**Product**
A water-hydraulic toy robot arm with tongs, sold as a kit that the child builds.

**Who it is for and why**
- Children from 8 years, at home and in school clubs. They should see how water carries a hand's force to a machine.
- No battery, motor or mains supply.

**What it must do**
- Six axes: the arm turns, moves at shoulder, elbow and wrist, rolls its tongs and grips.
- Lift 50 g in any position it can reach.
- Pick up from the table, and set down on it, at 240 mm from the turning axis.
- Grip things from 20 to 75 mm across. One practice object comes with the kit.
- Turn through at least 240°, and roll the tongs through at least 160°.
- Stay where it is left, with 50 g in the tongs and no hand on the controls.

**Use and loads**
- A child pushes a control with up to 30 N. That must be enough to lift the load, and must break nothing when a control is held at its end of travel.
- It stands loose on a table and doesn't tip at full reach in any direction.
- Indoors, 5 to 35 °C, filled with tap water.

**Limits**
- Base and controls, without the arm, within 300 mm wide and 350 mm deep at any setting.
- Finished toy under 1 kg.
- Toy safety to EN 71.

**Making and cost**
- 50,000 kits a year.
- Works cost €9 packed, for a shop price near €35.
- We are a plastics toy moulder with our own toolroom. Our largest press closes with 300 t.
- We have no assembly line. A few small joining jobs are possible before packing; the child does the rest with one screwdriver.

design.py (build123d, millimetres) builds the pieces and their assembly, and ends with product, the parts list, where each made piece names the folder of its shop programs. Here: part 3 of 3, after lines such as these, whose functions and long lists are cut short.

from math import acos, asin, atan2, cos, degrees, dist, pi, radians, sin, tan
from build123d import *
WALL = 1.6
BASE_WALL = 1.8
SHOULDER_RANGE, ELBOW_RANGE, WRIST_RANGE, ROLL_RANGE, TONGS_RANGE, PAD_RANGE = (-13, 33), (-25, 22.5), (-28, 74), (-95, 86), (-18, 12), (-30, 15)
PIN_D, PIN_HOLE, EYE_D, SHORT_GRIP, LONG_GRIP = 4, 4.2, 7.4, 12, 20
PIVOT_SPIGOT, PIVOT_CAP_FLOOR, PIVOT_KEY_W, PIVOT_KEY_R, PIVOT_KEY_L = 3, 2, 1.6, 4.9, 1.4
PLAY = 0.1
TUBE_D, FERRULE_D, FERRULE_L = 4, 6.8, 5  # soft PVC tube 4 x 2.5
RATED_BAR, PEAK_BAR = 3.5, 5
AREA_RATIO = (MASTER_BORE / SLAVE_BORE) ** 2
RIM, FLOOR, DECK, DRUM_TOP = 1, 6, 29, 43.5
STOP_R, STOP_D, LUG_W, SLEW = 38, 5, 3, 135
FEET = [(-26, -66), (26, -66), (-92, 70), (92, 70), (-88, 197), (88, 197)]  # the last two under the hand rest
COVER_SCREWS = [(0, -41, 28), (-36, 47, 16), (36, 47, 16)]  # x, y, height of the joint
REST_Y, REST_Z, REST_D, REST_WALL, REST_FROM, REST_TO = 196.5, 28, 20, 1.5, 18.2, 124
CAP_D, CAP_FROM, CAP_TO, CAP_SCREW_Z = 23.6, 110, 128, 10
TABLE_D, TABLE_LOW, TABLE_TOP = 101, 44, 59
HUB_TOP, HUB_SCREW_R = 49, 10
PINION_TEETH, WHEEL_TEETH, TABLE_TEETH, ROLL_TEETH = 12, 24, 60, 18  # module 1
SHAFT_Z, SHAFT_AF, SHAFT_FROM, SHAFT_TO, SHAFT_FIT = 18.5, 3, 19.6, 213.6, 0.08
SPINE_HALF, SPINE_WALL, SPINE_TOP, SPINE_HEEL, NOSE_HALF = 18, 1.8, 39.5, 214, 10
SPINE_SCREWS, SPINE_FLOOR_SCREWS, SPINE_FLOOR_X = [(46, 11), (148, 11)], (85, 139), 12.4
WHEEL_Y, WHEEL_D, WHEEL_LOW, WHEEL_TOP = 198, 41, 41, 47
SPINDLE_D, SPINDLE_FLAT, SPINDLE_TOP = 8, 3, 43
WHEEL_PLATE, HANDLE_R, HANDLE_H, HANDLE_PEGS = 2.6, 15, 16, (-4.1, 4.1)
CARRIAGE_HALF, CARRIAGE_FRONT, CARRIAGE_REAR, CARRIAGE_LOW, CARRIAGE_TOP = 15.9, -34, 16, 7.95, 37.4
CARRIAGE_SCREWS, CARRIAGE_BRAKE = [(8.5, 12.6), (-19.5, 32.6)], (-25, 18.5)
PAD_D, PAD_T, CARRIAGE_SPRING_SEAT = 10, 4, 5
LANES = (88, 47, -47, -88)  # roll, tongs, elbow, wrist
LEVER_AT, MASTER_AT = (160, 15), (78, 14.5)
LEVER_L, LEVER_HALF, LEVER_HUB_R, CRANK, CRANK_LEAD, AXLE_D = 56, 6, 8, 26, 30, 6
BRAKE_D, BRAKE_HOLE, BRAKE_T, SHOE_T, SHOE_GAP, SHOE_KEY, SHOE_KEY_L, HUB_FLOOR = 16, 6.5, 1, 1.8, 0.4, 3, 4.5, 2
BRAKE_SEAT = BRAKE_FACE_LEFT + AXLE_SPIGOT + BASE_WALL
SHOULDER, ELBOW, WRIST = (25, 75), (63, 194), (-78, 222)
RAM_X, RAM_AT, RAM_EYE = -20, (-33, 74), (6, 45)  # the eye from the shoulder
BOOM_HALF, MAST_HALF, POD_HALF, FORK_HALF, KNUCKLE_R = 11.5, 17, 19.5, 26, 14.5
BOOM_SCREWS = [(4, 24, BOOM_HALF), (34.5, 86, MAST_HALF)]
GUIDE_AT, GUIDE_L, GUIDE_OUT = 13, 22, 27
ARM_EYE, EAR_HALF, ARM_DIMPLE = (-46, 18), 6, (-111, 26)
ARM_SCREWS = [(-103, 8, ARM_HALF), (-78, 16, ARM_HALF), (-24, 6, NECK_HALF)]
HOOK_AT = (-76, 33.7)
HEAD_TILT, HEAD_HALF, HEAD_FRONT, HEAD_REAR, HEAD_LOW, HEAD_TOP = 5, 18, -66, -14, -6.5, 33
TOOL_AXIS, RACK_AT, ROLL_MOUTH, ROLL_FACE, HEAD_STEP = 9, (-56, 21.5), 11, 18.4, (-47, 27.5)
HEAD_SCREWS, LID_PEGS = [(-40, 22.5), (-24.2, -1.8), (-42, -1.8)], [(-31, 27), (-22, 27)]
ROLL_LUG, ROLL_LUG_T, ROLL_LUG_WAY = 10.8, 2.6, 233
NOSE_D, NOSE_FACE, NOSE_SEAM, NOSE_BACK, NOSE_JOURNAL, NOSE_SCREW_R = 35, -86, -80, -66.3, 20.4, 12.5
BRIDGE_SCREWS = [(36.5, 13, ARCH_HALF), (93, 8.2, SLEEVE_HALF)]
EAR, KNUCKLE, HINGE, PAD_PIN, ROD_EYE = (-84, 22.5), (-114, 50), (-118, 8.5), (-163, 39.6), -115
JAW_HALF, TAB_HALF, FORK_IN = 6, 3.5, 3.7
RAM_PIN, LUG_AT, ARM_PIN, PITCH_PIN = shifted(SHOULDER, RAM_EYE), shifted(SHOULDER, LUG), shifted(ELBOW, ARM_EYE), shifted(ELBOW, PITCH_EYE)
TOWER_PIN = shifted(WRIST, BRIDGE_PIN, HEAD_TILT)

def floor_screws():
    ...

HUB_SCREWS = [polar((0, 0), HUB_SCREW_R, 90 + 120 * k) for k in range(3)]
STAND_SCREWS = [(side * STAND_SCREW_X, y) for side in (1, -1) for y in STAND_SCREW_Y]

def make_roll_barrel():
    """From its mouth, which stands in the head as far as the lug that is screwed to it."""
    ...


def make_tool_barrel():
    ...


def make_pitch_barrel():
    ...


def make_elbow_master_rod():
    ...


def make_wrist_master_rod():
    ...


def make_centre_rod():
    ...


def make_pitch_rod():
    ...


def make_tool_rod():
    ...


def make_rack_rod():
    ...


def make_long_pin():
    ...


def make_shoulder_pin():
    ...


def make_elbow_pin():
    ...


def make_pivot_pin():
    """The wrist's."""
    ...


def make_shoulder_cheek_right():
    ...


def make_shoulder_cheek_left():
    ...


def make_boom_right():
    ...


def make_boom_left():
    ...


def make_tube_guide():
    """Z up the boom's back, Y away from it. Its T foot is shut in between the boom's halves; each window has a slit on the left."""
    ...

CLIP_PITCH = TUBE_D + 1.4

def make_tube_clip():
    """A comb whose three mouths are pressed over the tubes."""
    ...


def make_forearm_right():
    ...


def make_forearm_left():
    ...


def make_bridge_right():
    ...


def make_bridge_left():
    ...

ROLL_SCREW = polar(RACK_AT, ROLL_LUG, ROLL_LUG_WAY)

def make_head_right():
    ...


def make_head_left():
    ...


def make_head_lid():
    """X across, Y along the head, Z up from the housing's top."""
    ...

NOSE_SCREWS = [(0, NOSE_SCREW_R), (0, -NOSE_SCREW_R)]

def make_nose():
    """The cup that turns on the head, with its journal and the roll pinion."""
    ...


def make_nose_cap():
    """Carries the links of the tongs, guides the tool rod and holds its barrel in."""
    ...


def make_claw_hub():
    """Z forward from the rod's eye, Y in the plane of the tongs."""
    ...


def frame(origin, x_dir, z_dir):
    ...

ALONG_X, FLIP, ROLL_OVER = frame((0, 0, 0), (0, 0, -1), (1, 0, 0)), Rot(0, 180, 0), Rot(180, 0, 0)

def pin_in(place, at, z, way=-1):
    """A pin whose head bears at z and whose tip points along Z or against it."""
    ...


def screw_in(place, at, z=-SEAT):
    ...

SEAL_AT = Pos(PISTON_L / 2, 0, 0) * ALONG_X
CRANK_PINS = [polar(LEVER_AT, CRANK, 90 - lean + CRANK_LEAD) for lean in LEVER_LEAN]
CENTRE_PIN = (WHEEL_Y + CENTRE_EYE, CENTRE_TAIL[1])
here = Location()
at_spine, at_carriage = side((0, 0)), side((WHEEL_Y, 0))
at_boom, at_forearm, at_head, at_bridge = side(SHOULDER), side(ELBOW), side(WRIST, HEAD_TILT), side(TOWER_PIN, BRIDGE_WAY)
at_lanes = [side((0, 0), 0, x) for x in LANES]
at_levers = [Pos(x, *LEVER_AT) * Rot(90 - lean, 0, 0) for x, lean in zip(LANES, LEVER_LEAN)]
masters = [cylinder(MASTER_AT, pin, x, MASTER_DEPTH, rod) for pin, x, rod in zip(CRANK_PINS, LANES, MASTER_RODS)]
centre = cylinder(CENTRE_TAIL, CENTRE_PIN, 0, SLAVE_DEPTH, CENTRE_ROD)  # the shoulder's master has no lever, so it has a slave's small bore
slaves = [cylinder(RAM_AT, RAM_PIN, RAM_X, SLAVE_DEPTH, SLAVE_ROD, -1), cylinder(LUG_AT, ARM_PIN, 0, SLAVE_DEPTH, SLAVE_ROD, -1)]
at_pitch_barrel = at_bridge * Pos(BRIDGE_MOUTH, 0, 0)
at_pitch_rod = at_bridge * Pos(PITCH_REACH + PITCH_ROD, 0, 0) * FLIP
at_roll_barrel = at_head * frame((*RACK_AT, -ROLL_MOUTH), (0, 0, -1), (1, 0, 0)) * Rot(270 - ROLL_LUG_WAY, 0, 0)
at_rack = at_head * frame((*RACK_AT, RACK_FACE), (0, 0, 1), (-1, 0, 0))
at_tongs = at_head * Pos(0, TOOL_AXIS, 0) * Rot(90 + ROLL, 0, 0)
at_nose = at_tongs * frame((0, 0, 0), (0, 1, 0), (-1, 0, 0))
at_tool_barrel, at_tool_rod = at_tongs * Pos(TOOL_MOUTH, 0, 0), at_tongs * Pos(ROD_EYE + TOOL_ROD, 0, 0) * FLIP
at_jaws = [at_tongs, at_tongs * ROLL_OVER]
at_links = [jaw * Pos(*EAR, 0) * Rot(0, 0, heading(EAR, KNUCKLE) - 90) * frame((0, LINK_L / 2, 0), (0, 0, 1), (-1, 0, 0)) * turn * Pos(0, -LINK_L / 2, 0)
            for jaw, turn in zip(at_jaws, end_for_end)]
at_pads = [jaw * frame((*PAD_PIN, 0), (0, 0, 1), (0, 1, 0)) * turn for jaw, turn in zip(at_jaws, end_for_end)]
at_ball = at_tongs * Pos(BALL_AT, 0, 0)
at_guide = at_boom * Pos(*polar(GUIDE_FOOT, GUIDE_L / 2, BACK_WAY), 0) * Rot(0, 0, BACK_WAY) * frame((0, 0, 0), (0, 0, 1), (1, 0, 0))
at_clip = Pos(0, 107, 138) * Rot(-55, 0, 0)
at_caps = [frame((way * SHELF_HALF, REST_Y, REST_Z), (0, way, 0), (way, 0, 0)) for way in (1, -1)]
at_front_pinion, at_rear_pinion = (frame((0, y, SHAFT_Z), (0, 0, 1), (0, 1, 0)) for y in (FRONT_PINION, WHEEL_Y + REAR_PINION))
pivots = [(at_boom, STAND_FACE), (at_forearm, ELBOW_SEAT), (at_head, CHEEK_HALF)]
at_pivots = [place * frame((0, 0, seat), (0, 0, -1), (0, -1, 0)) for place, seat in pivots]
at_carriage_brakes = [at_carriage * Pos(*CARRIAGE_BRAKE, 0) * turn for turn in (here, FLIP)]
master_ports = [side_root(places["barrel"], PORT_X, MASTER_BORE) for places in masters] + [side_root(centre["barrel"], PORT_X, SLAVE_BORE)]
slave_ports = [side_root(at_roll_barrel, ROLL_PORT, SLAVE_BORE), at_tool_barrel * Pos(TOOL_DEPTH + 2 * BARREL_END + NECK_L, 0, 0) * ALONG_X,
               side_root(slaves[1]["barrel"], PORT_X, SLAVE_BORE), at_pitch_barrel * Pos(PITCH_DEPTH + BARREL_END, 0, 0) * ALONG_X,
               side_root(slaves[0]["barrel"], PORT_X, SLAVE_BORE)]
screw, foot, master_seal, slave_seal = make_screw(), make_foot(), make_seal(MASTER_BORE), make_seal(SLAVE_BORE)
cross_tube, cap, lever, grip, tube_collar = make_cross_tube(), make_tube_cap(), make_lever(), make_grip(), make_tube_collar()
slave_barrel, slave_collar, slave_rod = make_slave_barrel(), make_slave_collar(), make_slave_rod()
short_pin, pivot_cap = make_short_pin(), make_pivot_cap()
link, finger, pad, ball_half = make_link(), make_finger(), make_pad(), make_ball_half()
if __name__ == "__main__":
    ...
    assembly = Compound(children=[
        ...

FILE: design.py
        masters[2]["rod"] * make_elbow_master_rod(),  # Elbow master rod-1
        masters[3]["rod"] * make_wrist_master_rod(),  # Wrist master rod-1
        *[places["seal"] * master_seal for places in masters],  # Master seal
        at_boom * make_shoulder_cheek_right(),  # Shoulder cheek right-1
        at_boom * make_shoulder_cheek_left(),  # Shoulder cheek left-1
        at_boom * make_boom_right(),  # Boom right-1
        at_boom * make_boom_left(),  # Boom left-1
        at_guide * make_tube_guide(),  # Tube guide-1
        at_clip * make_tube_clip(),  # Tube clip-1
        at_forearm * make_forearm_right(),  # Forearm right-1
        at_forearm * make_forearm_left(),  # Forearm left-1
        *[places["barrel"] * slave_barrel for places in (*slaves, centre)],  # Slave barrel
        *[places["collar"] * slave_collar for places in (*slaves, centre)],  # Slave collar
        *[places["rod"] * slave_rod for places in slaves],  # Slave rod
        centre["rod"] * make_centre_rod(),  # Centre rod-1
        *[places["seal"] * slave_seal for places in slaves],  # Slave seal
        *[place * SEAL_AT * slave_seal for place in (at_pitch_rod, at_rack, at_tool_rod, centre["rod"])],  # Slave seal
        *[place * Pos(0, 0, PLAY) * tube_collar for place in master_ports + slave_ports],  # Tube collar
        at_bridge * make_bridge_right(),  # Bridge right-1
        at_bridge * make_bridge_left(),  # Bridge left-1
        at_pitch_barrel * make_pitch_barrel(),  # Pitch barrel-1
        at_pitch_rod * make_pitch_rod(),  # Pitch rod-1
        at_head * make_head_right(),  # Head right-1
        at_head * make_head_left(),  # Head left-1
        at_head * frame((0, HEAD_TOP, 0), (0, 0, 1), (0, 1, 0)) * make_head_lid(),  # Head lid-1
        at_roll_barrel * make_roll_barrel(),  # Roll barrel-1
        at_tool_barrel * make_tool_barrel(),  # Tool barrel-1
        at_rack * make_rack_rod(),  # Rack rod-1
        at_nose * make_nose(),  # Nose-1
        at_nose * make_nose_cap(),  # Nose cap-1
        at_tool_rod * make_tool_rod(),  # Tool rod-1
        at_tongs * frame((ROD_EYE, 0, 0), (0, 0, 1), (-1, 0, 0)) * make_claw_hub(),  # Claw hub-1
        *[place * link for place in at_links],  # Link
        *[place * finger for place in at_jaws],  # Finger
        *[place * pad for place in at_pads],  # Pad
        *[place * ball_half for place in (at_ball, at_ball * ROLL_OVER)],  # Ball half
        at_pivots[0] * make_shoulder_pin(),  # Shoulder pin-1
        at_pivots[1] * make_elbow_pin(),  # Elbow pin-1
        at_pivots[2] * make_pivot_pin(),  # Pivot pin-1
        *[screw_in(place, (0, 0), -seat) * pivot_cap for place, seat in pivots],  # Pivot cap
        *[pin_in(place, pin, LEVER_HALF) * short_pin for place, pin in zip(at_lanes, CRANK_PINS)],  # Short pin
        pin_in(at_spine, RAM_PIN, WALL - BOOM_HALF - SHORT_GRIP - PLAY, 1) * short_pin,  # Short pin-5
        pin_in(at_tongs, (ROD_EYE, 0), -JAW_HALF, 1) * short_pin,  # Short pin-6
        *[pin_in(jaw, at, -way * JAW_HALF, way) * short_pin for jaw, way in zip(at_jaws, (1, -1)) for at in (EAR, KNUCKLE, HINGE, PAD_PIN)],  # Short pin
        pin_in(at_spine, PITCH_PIN, EAR_HALF + PLAY) * short_pin,  # Short pin-15
        pin_in(at_spine, RAM_AT, RAM_X + LONG_GRIP / 2 + PLAY) * make_long_pin(),  # Long pin-1
        *[screw_in(here, at, FLOOR - BASE_WALL) * screw for at in floor_screws()],  # Floor screw
        *[screw_in(here, at, at[2] - BASE_WALL) * screw for at in COVER_SCREWS],  # Cover screw
        *[place * Pos(0, CAP_SCREW_Z - REST_Z, BASE_WALL) * screw for place in at_caps],  # Cap screw
        *[screw_in(at_spine, at) * screw for at in SPINE_SCREWS],  # Spine screw
        *[screw_in(at_carriage, at) * screw for at in CARRIAGE_SCREWS],  # Carriage screw
        Pos(0, WHEEL_Y, SPINDLE_TOP + 1.8) * screw,  # Wheel screw-1
        screw_in(here, (0, WHEEL_Y + HANDLE_R), WHEEL_TOP - WHEEL_PLATE) * screw,  # Handle screw-1
        *[screw_in(place, LEVER_AT, -BRAKE_SEAT) * screw for place in at_lanes],  # Brake screw
        *[screw_in(here, at, HUB_TOP - BASE_WALL) * screw for at in HUB_SCREWS],  # Hub screw
        *[screw_in(here, at, TABLE_TOP - BASE_WALL) * screw for at in STAND_SCREWS],  # Cheek screw
        *[screw_in(at_boom, at) * screw for at in BOOM_SCREWS],  # Boom screw
        *[screw_in(at_forearm, at) * screw for at in ARM_SCREWS],  # Forearm screw
        *[screw_in(at_bridge, at) * screw for at in BRIDGE_SCREWS],  # Bridge screw
        *[screw_in(at_head, at) * screw for at in HEAD_SCREWS],  # Head screw
        screw_in(at_head, ROLL_SCREW, -ROLL_FACE - ROLL_LUG_T) * screw,  # Barrel screw-1
        *[at_nose * Pos(*at, 1.8 - NOSE_SEAM) * screw for at in NOSE_SCREWS],  # Nose screw
        *[screw_in(place, (0, 0), PIVOT_SPIGOT - PIVOT_CAP_FLOOR - seat) * screw for place, seat in pivots],  # Pivot screw
    ])

    YELLOW, DARK, PALE, AMBER = "#fcd000 plastic", "#55575b plastic", "#dedde2 plastic", "clear #f0a000 plastic"
    MOULDED = [
        ("ABS", DARK, ["Base", "Gear cover", "Spine right", "Spine left", "Carriage right", "Carriage left", "Lever cheek right", "Lever cheek left",
                       "Brake shoe", "Shoulder cheek right", "Shoulder cheek left", "Tube guide", "Bridge right", "Bridge left", "Head right", "Head left",
                       "Nose cap"]),
        ("ABS", YELLOW, ["Turntable", "Crank wheel", "Lever", "Boom right", "Boom left", "Forearm right", "Forearm left", "Head lid",
                         "Claw hub", "Link", "Finger"]),
        ("ABS", PALE, ["Tube cap", "Crank handle", "Grip", "Tube clip"]),
        ("acetal (POM)", PALE, ["Turntable gear", "Wheel gear", "Master rod", "Elbow master rod", "Wrist master rod", "Slave rod", "Centre rod", "Pitch rod",
                                "Rack rod", "Tool rod", "Shoulder pin", "Elbow pin", "Pivot pin", "Pivot cap"]),
        ("acetal (POM)", YELLOW, ["Short pin", "Long pin"]),
        ("PA6", PALE, ["Shaft pinion", "Sliding pinion"]),
        ("PA6", DARK, ["Nose"]),
        ("PP", YELLOW, ["Cross tube", "Master collar", "Slave collar", "Tube collar"]),
        ("PP", AMBER, ["Master barrel", "Slave barrel", "Pitch barrel", "Roll barrel", "Tool barrel"]),
        ("TPE", DARK, ["Pad"]),
        ("PS", "clear #149be6 plastic", ["Ball half"]),
    ]
    MADE = MOULDED + [("mild steel S235", "zinc steel", ["Shaft"]), ("rubber NBR", "black rubber", ["Brake washer", "Brake pad"]),
                      ("stainless spring steel 301", "stainless steel", ["Lever spring", "Elbow spring", "Carriage spring"])]
    SCREWS = ["Floor", "Cover", "Cap", "Spine", "Carriage", "Wheel", "Handle", "Brake", "Hub", "Cheek", "Boom", "Forearm", "Bridge", "Head", "Barrel", "Nose",
              "Pivot"]
    pieces = {name: {"folder": name.lower().replace(" ", "_"), "material": material, "finish": finish} for material, finish, names in MADE for name in names}
    pieces |= {f"{name} screw": {"bought": "TAPPING 2.6x8"} for name in SCREWS}
    pieces |= {"Foot": {"bought": "FOOT 10x3"}, "Master seal": {"bought": "ORING 9.5x2"}, "Slave seal": {"bought": "ORING 6.5x2"},
               "Drag ring": {"bought": "ORING 8x1.5"},
               "Cross pin": {"bought": "slotted spring pin ISO 8752 1.5 x 8, heavy duty, 1.58 kN", "material": "spring steel", "finish": "oiled spring steel",
                             "grams": 0.066, "flexible": True}}

    def copies(name, *numbers):
        return [f"{name}-{n}" for n in numbers]

    def one(*names):
        return [f"{name}-1" for name in names]

    def spot(place, x=0, y=0, z=0):
        return list((place * Pos(x, y, z)).position)

    def way(place, x=0, y=0, z=0):
        return list((place * Pos(x, y, z)).position - place.position)

    X, Y, Z = [1, 0, 0], [0, 1, 0], [0, 0, 1]
    LEFT, FORE, DOWN = [-1, 0, 0], [0, -1, 0], [0, 0, -1]
    CIRCUITS = ["roll", "tongs", "elbow", "wrist", "shoulder"]  # in the order of the masters

    bodies = {
        "frame": one("Base"),
        "turntable": one("Turntable", "Turntable gear", "Shoulder cheek right", "Shoulder cheek left", "Long pin", "Shoulder pin", "Pivot cap", "Pivot screw")
        + copies("Hub screw", 1, 2, 3) + copies("Cheek screw", 1, 2, 3, 4),
        "boom": one("Boom right", "Boom left", "Tube guide", "Tube clip", "Elbow pin") + copies("Boom screw", 1, 2) + ["Pivot cap-2", "Pivot screw-2", "Short pin-5"],
        "forearm": one("Forearm right", "Forearm left") + copies("Forearm screw", 1, 2, 3) + ["Short pin-15"],
        "head": one("Head right", "Head left", "Head lid", "Roll barrel", "Barrel screw", "Pivot pin") + copies("Head screw", 1, 2, 3) + ["Pivot cap-3", "Pivot screw-3"],
        "nose": one("Nose", "Nose cap", "Tool barrel") + copies("Nose screw", 1, 2),
        "tool rod": one("Tool rod", "Claw hub") + ["Slave seal-5"] + copies("Short pin", 6, 9, 13),
        "rack": ["Rack rod-1", "Slave seal-4"],
        "bridge": one("Bridge right", "Bridge left", "Pitch barrel") + copies("Bridge screw", 1, 2),
        "pitch rod": ["Pitch rod-1", "Slave seal-3"],
        # The right brake pad floats on its spring
        "carriage": one("Carriage right", "Carriage left", "Carriage spring", "Drag ring") + copies("Carriage screw", 1, 2) + copies("Brake pad", 1, 2),
        "crank wheel": one("Crank wheel", "Crank handle", "Wheel gear", "Wheel screw", "Handle screw"),
        "shaft": one("Shaft", "Shaft pinion", "Cross pin"),
        "sliding pinion": one("Sliding pinion"),
        "ball": copies("Ball half", 1, 2),
    }
    # The shaft's square carries the torque, and its cross pin keeps it from creeping out of the pinion.
    # The ball is welded by ultrasound; the ridge on its rim that melts is left off
    joins = [["Shaft-1", "Shaft pinion-1", "press"], ["Cross pin-1", "Shaft-1", "press"], ["Ball half-1", "Ball half-2", "weld"],
             ["Long pin-1", "Turntable-1", "snap"], ["Short pin-5", "Boom left-1", "snap"], ["Short pin-15", "Forearm left-1", "snap"],
             ["Brake pad-2", "Carriage left-1", "press"]]
    joins += [[f"Foot-{n}", "Base-1", "glue"] for n in range(1, len(FEET) + 1)]
    joins += [[f"Short pin-{n}", "Claw hub-1", "snap"] for n in (6, 9, 13)]

    def hinge(name, on, moves, at, axis=X, **more):
        return {"name": name, "type": "hinge", "on": on, "moves": moves, "at": at, "axis": axis, **more}

    def slide(name, on, moves, at, axis, **more):
        return {"name": name, "type": "slide", "on": on, "moves": moves, "at": at, "axis": axis, **more}

    forward, normal = way(at_tongs, -1), way(at_tongs, 0, 0, 1)
    # The base ends at its own stops, the other axes at those of their controls
    joints = [
        hinge("base", "frame", "turntable", [0, 0, DRUM_TOP], Z, range=[-SLEW, SLEW]),
        hinge("shoulder", "turntable", "boom", [0, *SHOULDER], range=SHOULDER_RANGE),
        hinge("elbow", "boom", "forearm", [0, *ELBOW], range=ELBOW_RANGE),
        hinge("wrist", "forearm", "head", [0, *WRIST], range=WRIST_RANGE),
        hinge("roll", "head", "nose", spot(at_tongs, HEAD_FRONT), way(at_tongs, 1), range=ROLL_RANGE),
        slide("tongs", "nose", "tool rod", spot(at_tongs, NOSE_FACE), forward, range=TONGS_RANGE, after={"ball": 80}),
        slide("ball", "nose", "ball", spot(at_ball), way(at_tongs, 0, 0, -1), range=[0, 80], comes_out=True, holds_by=["Pad-1", "Ball half-1"]),
        slide("rack", "head", "rack", spot(at_rack), X),
        hinge("bridge", "head", "bridge", [0, *TOWER_PIN]),
        slide("pitch ram", "bridge", "pitch rod", spot(at_pitch_barrel), way(at_bridge, -1)),
        slide("carriage", "frame", "carriage", [0, WHEEL_Y, SHAFT_Z], Y, holds_by=["Brake pad-1", "Spine right-1"]),
        hinge("crank", "carriage", "crank wheel", [0, WHEEL_Y, CARRIAGE_TOP], Z, holds_by=["Drag ring-1", "Wheel gear-1"]),
        hinge("shaft", "frame", "shaft", spot(at_front_pinion), Y),
        slide("spline", "shaft", "sliding pinion", spot(at_rear_pinion), Y),
    ]
    loops = [{"between": ["pitch rod", "forearm"], "at": [0, *PITCH_PIN], "axis": X},
             {"between": ["sliding pinion", "carriage"], "at": spot(at_rear_pinion), "axis": Y}]
    # The crank wheel drives the base; the ratios are stated from the base back to the crank
    couples = [{"follows": "shaft", "drive": "base", "ratio": -TABLE_TEETH / PINION_TEETH, "between": ["Shaft pinion-1", "Turntable gear-1"]},
               {"follows": "crank", "drive": "shaft", "ratio": PINION_TEETH / WHEEL_TEETH, "between": ["Wheel gear-1", "Sliding pinion-1"]},
               {"follows": "rack", "drive": "roll", "ratio": radians(ROLL_TEETH / 2), "between": ["Rack rod-1", "Nose-1"]}]

    def slave_copies(n):
        return [f"Slave {name}-{n}" for name in ("barrel", "collar", "rod", "seal")]

    master_rods = copies("Master rod", 1, 2) + one("Elbow master rod", "Wrist master rod")
    master_copies = [[f"Master barrel-{n}", f"Master collar-{n}", rod, f"Master seal-{n}"] for n, rod in enumerate(master_rods, 1)]
    centre_copies = ["Slave barrel-3", "Slave collar-3", "Centre rod-1", "Slave seal-6"]
    lever_springs = ["Lever spring-1", "Lever spring-2", "Elbow spring-1", "Lever spring-3"]

    def swinging(name, parts, places, on, to, pin):
        """A cylinder that swings on one body and pushes a pin of another."""
        bodies[f"{name} barrel"], bodies[f"{name} rod"] = parts[:2], parts[2:]
        joins.append([parts[1], parts[0], "snap"])
        tail = spot(places["barrel"])
        joints.extend([hinge(f"{name} swing", on, f"{name} barrel", tail),
                       slide(name, f"{name} barrel", f"{name} rod", spot(places["collar"]), way(places["rod"], 1))])
        loops.append({"between": [f"{name} rod", to], "at": [tail[0], *pin], "axis": X})

    swinging("shoulder ram", slave_copies(1), slaves[0], "turntable", "boom", RAM_PIN)
    swinging("elbow ram", slave_copies(2), slaves[1], "boom", "forearm", ARM_PIN)
    for n, (circuit, x, pin) in enumerate(zip(CIRCUITS, LANES, CRANK_PINS), 1):
        bodies[f"{circuit} lever"] = [f"{name}-{n}" for name in ("Lever", "Grip", "Short pin")] + [lever_springs[n - 1]]
        bodies[f"{circuit} shoe"] = [f"Brake shoe-{n}"]
        joins += [[f"Grip-{n}", f"Lever-{n}", "snap"], [f"Short pin-{n}", f"Lever-{n}", "snap"]]
        joints.append(hinge(f"{circuit} lever", "frame", f"{circuit} lever", [x, *LEVER_AT], holds_by=[f"Brake washer-{2 * n - 1}", f"Lever-{n}"]))
        joints.append(slide(f"{circuit} shoe", f"{circuit} lever", f"{circuit} shoe", [x - LEVER_HALF, *LEVER_AT], X, range=[0, SHOE_GAP]))
        swinging(f"{circuit} master", master_copies[n - 1], masters[n - 1], "frame", f"{circuit} lever", pin)
    swinging("shoulder master", centre_copies, centre, "frame", "carriage", CENTRE_PIN)

    master_bodies = [f"{circuit} master barrel" for circuit in CIRCUITS]
    slave_bodies = ["head", "nose", "elbow ram barrel", "bridge", "shoulder ram barrel"]
    for n, body in enumerate(master_bodies + slave_bodies, 1):
        bodies[body].append(f"Tube collar-{n}")

    springs = [{"copy": spring, "from": [f"{circuit} shoe", spot(place, -LEVER_HALF - SHOE_GAP)], "to": [f"{circuit} lever", spot(place, LEVER_HALF - HUB_FLOOR)]}
               for spring, circuit, place in zip(lever_springs, CIRCUITS, at_levers)]
    springs.append({"copy": "Carriage spring-1", "from": ["carriage", spot(at_carriage_brakes[0], z=CARRIAGE_SPRING_SEAT)],
                    "to": ["carriage", spot(at_carriage_brakes[0], z=SPINE_HALF - SPINE_WALL - PAD_T)]})

    # Pushed, a lever stops when its piston bottoms; pulled, on its sill in the base. The carriage meets the spine both ways.
    stops = [{"joint": "base", "at": at, "between": ["Turntable-1", "Base-1"]} for at in (-SLEW, SLEW)]
    stops += [{"joint": "shoulder", "at": at, "between": ["Carriage right-1", "Spine right-1"]} for at in SHOULDER_RANGE]
    for n, (pulled, pushed) in enumerate((ROLL_RANGE, TONGS_RANGE, ELBOW_RANGE[::-1], WRIST_RANGE[::-1]), 1):
        stops += [{"joint": CIRCUITS[n - 1], "at": pulled, "between": [f"Lever-{n}", "Base-1"]},
                  {"joint": CIRCUITS[n - 1], "at": pushed, "between": [master_rods[n - 1], f"Master barrel-{n}"]}]

    # The masters drive the slaves through water, not through a pull cable: what one pushes out, the other takes in
    couples += [{"follows": f"{circuit} master", "drive": slave, "ratio": -1 if circuit == "shoulder" else -1 / AREA_RATIO, "cable": True}
                for circuit, slave in zip(CIRCUITS, ("rack", "tongs", "elbow ram", "pitch ram", "shoulder ram"))]

    for n, (name, jaw) in enumerate(zip(("right", "left"), at_jaws), 1):
        ear, knuckle, _, pad_pin = copies("Short pin", *range(3 + 4 * n, 7 + 4 * n))
        bodies[f"{name} finger"], bodies[f"{name} link"], bodies[f"{name} pad"] = [f"Finger-{n}"], [f"Link-{n}", ear, knuckle], [f"Pad-{n}", pad_pin]
        joins += [[ear, f"Link-{n}", "snap"], [knuckle, f"Link-{n}", "snap"], [pad_pin, f"Pad-{n}", "snap"]]
        joints += [hinge(f"{name} finger", "tool rod", f"{name} finger", spot(jaw, *HINGE), normal),
                   hinge(f"{name} link", "nose", f"{name} link", spot(jaw, *EAR), normal),
                   hinge(f"{name} pad", f"{name} finger", f"{name} pad", spot(jaw, *PAD_PIN), way(jaw, z=1), range=PAD_RANGE, holds_by="load", after={"ball": 80})]
        loops.append({"between": [f"{name} link", f"{name} finger"], "at": spot(jaw, *KNUCKLE), "axis": normal})

    # ---- Order of assembly. The order shows every piston where it is drawn; the circuits are filled like this
    # Each master is stroked in water until no air is left, and its tube is filled from it (collars 1 to 5).
    # It is drawn back to its control's rear stop with the tube's end under water. That end goes onto its slave, whose piston is pushed to the bottom (6 to 10).
    # The closed circuits are then laid in: between the shells as these are shut, and sideways through the slits of guide and clip.
    def step(names, source=None, travel=40, **more):
        names = [names] if isinstance(names, str) else names
        return {"put": names, **({"from": source, "travel": travel} if source else {}), **more}

    def group(name, *steps):
        return {"group": name, "steps": list(steps)}

    def tube_end(n):
        return step(f"Tube collar-{n}", way((master_ports + slave_ports)[n - 1], z=1), 10)

    def cylinder_group(name, parts, places, end):
        (barrel, cap, rod, seal), out, back = parts, way(places["rod"], 1), way(places["rod"], -1)
        return group(name, step(rod), step(seal, back, 8), step(barrel, back, 55), step(cap, out, 80), tube_end(end))

    def pivot_steps(pin, n):
        return [step(pin, X, 55), step(f"Pivot cap-{n}", LEFT, 10), step(f"Pivot screw-{n}", LEFT, 20)]

    order = [group("tool rod", step("Tool rod-1"), step("Slave seal-5", way(at_tongs, 1), 8))]

    for n, (circuit, place) in enumerate(zip(CIRCUITS, at_levers), 1):
        order += [cylinder_group(f"{circuit} master", master_copies[n - 1], masters[n - 1], n),
                  group(f"{circuit} lever", step(f"Lever-{n}"), step(f"Grip-{n}", way(place, 0, 1), 15),
                        step(f"@{circuit} master", way(masters[n - 1]["rod"], -1), 25), step(f"Short pin-{n}", X, 20)),
                  group(f"{circuit} control", step(f"Lever cheek right-{n}"), step(f"Brake washer-{2 * n - 1}", LEFT, 25), step(f"@{circuit} lever", LEFT),
                        step(lever_springs[n - 1], LEFT, 25), step(f"Brake shoe-{n}", LEFT, 25), step(f"Brake washer-{2 * n}", LEFT, 25),
                        step(f"Lever cheek left-{n}", LEFT), step(f"Brake screw-{n}", LEFT, 25))]
    order += [
        cylinder_group("centre master", centre_copies, centre, 5),
        group("wheel gears", step("Sliding pinion-1"), step("Wheel gear-1", Z, 15)),
        group("shaft", step("Shaft-1"), step("Shaft pinion-1", FORE, 25), step("Cross pin-1", Z, 10)),
        group("crank wheel", step("Crank wheel-1"), step("Crank handle-1", Z, 10), step("Handle screw-1", DOWN, 15)),
        group("carriage", step("Carriage left-1"), step("Brake pad-2", LEFT, 10), step("@wheel gears", X), step("@centre master", X), step("Carriage right-1", X),
              step(copies("Carriage screw", 1, 2), LEFT, 25), step("Drag ring-1", Z, 15), step("@crank wheel", Z, 15), step("Wheel screw-1", Z, 20),
              step("@shaft", FORE, 125)),
        group("spine", step("Spine left-1"), step("@carriage", X, 50), step("Carriage spring-1", X, 20), step("Brake pad-1", X, 10), step("Spine right-1", X, 50),
              step(copies("Spine screw", 1, 2), LEFT, 30)),
        group("turntable", step("Turntable-1"), step(one("Shoulder cheek right", "Shoulder cheek left"), Z, 20),
              step(copies("Cheek screw", 1, 2, 3, 4), DOWN, 30)),
        group("tongs", step("Nose-1"), step("Tool barrel-1", forward, 70), step("@tool rod", forward, 45), step("Nose cap-1", forward, 60),
              step(copies("Nose screw", 1, 2), forward, 20), tube_end(7),
              step("Claw hub-1", forward, 20), step("Short pin-6", way(at_tongs, 0, 0, -1), 20),
              *(step(f"Finger-{n}", way(jaw, 0, 1), 25) for n, jaw in enumerate(at_jaws, 1)),
              *(step(f"Link-{n}", way(jaw, 0.7, 0.7), 25) for n, jaw in enumerate(at_jaws, 1)),
              *(step(f"Pad-{n}", way(jaw, 0, -1), 15) for n, jaw in enumerate(at_jaws, 1)),
              step(copies("Short pin", *range(7, 15)), way(at_tongs, 0, 0, -1), 20)),
        group("rack", step("Rack rod-1"), step("Slave seal-4", LEFT, 8)),
        group("roll drive", step("@tongs"), step("@rack", way(at_head, 0, 1), 25)),
        group("pitch cylinder", step("Pitch rod-1"), step("Slave seal-3", way(at_bridge, 1), 8), step("Pitch barrel-1", way(at_bridge, 1), 40), tube_end(9)),
        group("bridge", step("Bridge left-1"), step("@pitch cylinder", X, 25), step("Bridge right-1", X, 25), step(copies("Bridge screw", 1, 2), LEFT, 20)),
        group("head", step("Head left-1"), step("Roll barrel-1", LEFT, 15), step("Barrel screw-1", LEFT, 15), step("@roll drive", X, 90),
              step("Head lid-1", X, 45), step("@bridge", X, 30), step("Head right-1", X, 60), step(copies("Head screw", 1, 2, 3), LEFT, 30), tube_end(6)),
        cylinder_group("elbow cylinder", slave_copies(2), slaves[1], 8),
        group("forearm", step("Forearm left-1"), step("@elbow cylinder", X, 30), step("Forearm right-1", X, 30),
              step(copies("Forearm screw", 1, 2, 3), LEFT, 30)),
        group("arm", step("Boom left-1"), step("@forearm", X, 50), step("Tube guide-1", X, 30), step("Boom right-1", X, 45),
              step(copies("Boom screw", 1, 2), LEFT, 30),
              *pivot_steps("Elbow pin-1", 2), step("@head", [0, -0.6, 0.8], 60), *pivot_steps("Pivot pin-1", 3), step("Short pin-15", X, 25)),
        cylinder_group("shoulder cylinder", slave_copies(1), slaves[0], 10),
        step("Base-1"), step("Turntable gear-1", DOWN, 55), step("@turntable", Z, 30), step(copies("Hub screw", 1, 2, 3), DOWN, 55),
        step("@spine", path=[[0, 50, 0], [0, 0, 60]]), *(step(f"@{circuit} control", Z, 50) for circuit in CIRCUITS[:4]),
        step(copies("Floor screw", *range(1, 11)), DOWN, 20),
        step("Gear cover-1", DOWN, 35), step(copies("Cover screw", 1, 2, 3), DOWN, 40), step(copies("Foot", *range(1, 7)), DOWN, 10),
        *(step(f"{name}-{n}", out, travel) for n, out in ((1, X), (2, LEFT)) for name, travel in (("Cross tube", 120), ("Tube cap", 25), ("Cap screw", 20))),
        step("@arm", Z, 50), *pivot_steps("Shoulder pin-1", 1),
        step("@shoulder cylinder", FORE, 80), step("Long pin-1", X, 30), step("Short pin-5", LEFT, 20),
        step("Tube clip-1", way(at_clip, y=-1), 10),
        group("ball", step("Ball half-1"), step("Ball half-2", way(at_ball, 0, 0, -1), 15)), step("@ball", way(at_tongs, 0, 0, -1), 80),
    ]

    # ---- Tubes. There is no electrical supply: five closed water circuits, each from a master's nipple to its slave's.
    def climb(k, out=GUIDE_OUT - 7):
        """Round a bend from the left and up through the guide on the boom's back."""
        radius = 14 + (k + 1) * CLIP_PITCH
        return [["boom", spot(at_guide, k * CLIP_PITCH - radius, out, -GUIDE_L / 2 - radius), X],
                *(["boom", spot(at_guide, k * CLIP_PITCH, out, z), way(at_guide, z=1)] for z in (-GUIDE_L / 2, GUIDE_L / 2))]

    def clipped(k):
        return ["boom", spot(at_clip, k * CLIP_PITCH), way(at_clip, z=1)]

    def along_forearm(hand):
        slope = [0, -0.97, 0.24]
        return [["forearm", [hand * 13.5, ELBOW[0], ELBOW[1] + KNUCKLE_R + 3.5], [0, -0.98, 0.17]], ["forearm", [hand * 13.5, ELBOW[0] - 38, ELBOW[1] + 28], slope],
                ["forearm", [hand * 8.6, ELBOW[0] + HOOK_AT[0], ELBOW[1] + HOOK_AT[1] + TUBE_D / 2 + 0.8], slope],
                ["forearm", [hand * 10.5, ELBOW[0] - 104, ELBOW[1] + 42.6], slope]]

    # The tubes slide in the guide and the clip, and loops to the left of the boom pay out as the base turns
    ways = [
        [["frame", [72, 78, 44], [-1, 0, 0.05]], ["frame", [26, 79, 51], [-1, 0.1, 0.1]], ["frame", [-20, 90, 56], [-1, 0, 0.1]], *climb(-1), clipped(-1),
         ["boom", [-7, 146, 172], Z], ["boom", [-12, 116, 200], [0, -0.97, 0.24]], *along_forearm(-1),
         ["head", [-21, -66, 252], [-0.4, -0.85, 0.3]], ["head", [-26, -102, 259], [-0.3, -0.9, 0]]],
        [["frame", [31, 84, 43], [-1, 0.2, 0.1]], ["frame", [-27, 93, 45], [-1, 0, 0.1]], *climb(1), clipped(1),
         ["boom", [8, 146, 174], Z], ["boom", [12, 110, 204], [0, -1, 0.15]], *along_forearm(1), ["head", spot(at_head, -2, 18, 3), way(at_head, -1, -0.3, -0.3)]],
        [["frame", [-53, 90, 72], [-0.1, 0.2, 1]], ["frame", [-50, 82, 126], [0.3, -1, 0]], ["frame", [-40, 64, 98], [0.2, -0.3, -1]], *climb(-1, 7),
         ["boom", [-2, 76, 126], [0.1, 0.25, 1]], ["boom", spot(at_boom, 36, 68.5), FORE], ["boom", spot(at_boom, 14, 68.5), FORE]],
        [["frame", [-84, 94, 66], [0.1, 0.3, 1]], ["frame", [-74, 92, 144], [0.5, -0.9, 0]], ["frame", [-58, 70, 88], [0.3, -0.3, -1]], *climb(0), clipped(0),
         ["boom", [0, 127, 176], Z], ["bridge", [0, 131, 220], [0, 0.1, 1]], ["bridge", [0, 118, 234], FORE]],
        [["frame", [-26, 106, 72], [-0.7, 0.1, 0.7]], ["frame", [-62, 104, 124], [-0.3, -0.3, 1]], ["frame", [-64, 80, 146], [0.2, -1, 0]],
         ["frame", [-52, 58, 112], [0.2, -0.3, -1]], ["turntable", [-33, 32, 66], [0.3, -0.9, -0.3]], ["turntable", [-24, -2, 61.2], [0.3, -1, 0]]],
    ]
    tubes = [[[master, spot(start, z=1), way(start, z=1)], *points, [slave, spot(end, z=1), way(end, z=-1)]]
             for master, start, points, slave, end in zip(master_bodies, master_ports, ways, slave_bodies, slave_ports)]

    pistons = [("rack", at_rack), ("tool rod", at_tool_rod), ("elbow ram rod", slaves[1]["rod"]), ("pitch rod", at_pitch_rod),
               ("shoulder ram rod", slaves[0]["rod"])]
    columns = [[[f"{circuit} master rod", spot(master["rod"], 2), way(master["rod"], -1)], *tube, [body, spot(place, 2), way(place, 1)]]
               for circuit, master, tube, (body, place) in zip(CIRCUITS, (*masters, centre), tubes, pistons)]
    flows = [{"of": "water", "bar": RATED_BAR, "in": spot(port, z=2), "out": spot(place, -1), "bore": 1} for port, (_, place) in zip(slave_ports, pistons)]
    flows += [{"of": "water", "bar": RATED_BAR, "in": spot(master["rod"], -1), "out": spot(port, z=2), "bore": 1}
              for master, port in zip((*masters, centre), master_ports)]
    barrels = copies("Master barrel", 1, 2, 3, 4) + copies("Slave barrel", 1, 2, 3) + one("Pitch barrel", "Roll barrel", "Tool barrel")

    AXES = ("base", "shoulder", "elbow", "wrist", "roll", "tongs")
    SHOW = [(-50, 22, 8, 10, 0, 0, 1.4), (-50, 22, 8, 10, 0, 10, 0.5), (-50, 22, 8, 10, 0, 0, 0.5), (0, 8, -18, 40, -60, 0, 1.1),
            (100, -8, -14, -15, 70, 0, 1.4), (0, 0, 0, 0, 0, 0, 1.4)]

    product = {
        "name": "Water-hydraulic toy robot arm",
        "yearly": 50000,
        "pieces": pieces, "bodies": bodies, "joins": joins, "joints": joints, "loops": loops, "couples": couples, "springs": springs, "order": order,
        "stops": stops,
        "cables": [{"d": TUBE_D, "finish": AMBER, "through": tube} for tube in tubes] + [{"d": 1, "finish": "clear", "through": column} for column in columns],
        # Rated at RATED_BAR (30 N on a lever's grip), peak at PEAK_BAR, less the seal's drag, on each joint's shortest lever: 28, 40 and 18 mm.
        # Roll and tongs are rated by their return stroke, by suction: 0.76 bar of it at the rating, and 0.36 bar to grip or roll 50 g.
        # The base is cranked by hand, through gears of 2.5 to 1.
        # Each brake sits at the lever or the carriage and holds the joint through the water
        "drives": [
            {"joint": "shoulder", "by": ["Slave barrel-1", "Slave rod-1"], "rated": 0.68, "peak": 1.0, "speed": 30, "brake": True},
            {"joint": "elbow", "by": ["Slave barrel-2", "Slave rod-2"], "rated": 0.97, "peak": 1.4, "speed": 30, "brake": True},
            {"joint": "wrist", "by": ["Pitch barrel-1", "Pitch rod-1"], "rated": 0.41, "peak": 0.6, "speed": 60, "brake": True},
            {"joint": "roll", "by": ["Roll barrel-1", "Rack rod-1"], "rated": 0.036, "peak": 0.04, "speed": 120, "brake": True},
            {"joint": "tongs", "by": ["Tool barrel-1", "Tool rod-1"], "rated": 4, "peak": 4.5, "speed": 20, "brake": True},
        ],
        "tools": [{"on": "Claw hub-1", "at": spot(at_ball), "payload_kg": 0.05}],
        "show": [{"move": dict(zip(AXES, pose)), "seconds": seconds} for *pose, seconds in SHOW],
        "spec": {"grams": 700, "size": [None, 260, None], "flows": flows, "loads": [{"in": barrel, "bar": PEAK_BAR} for barrel in barrels]},
    }
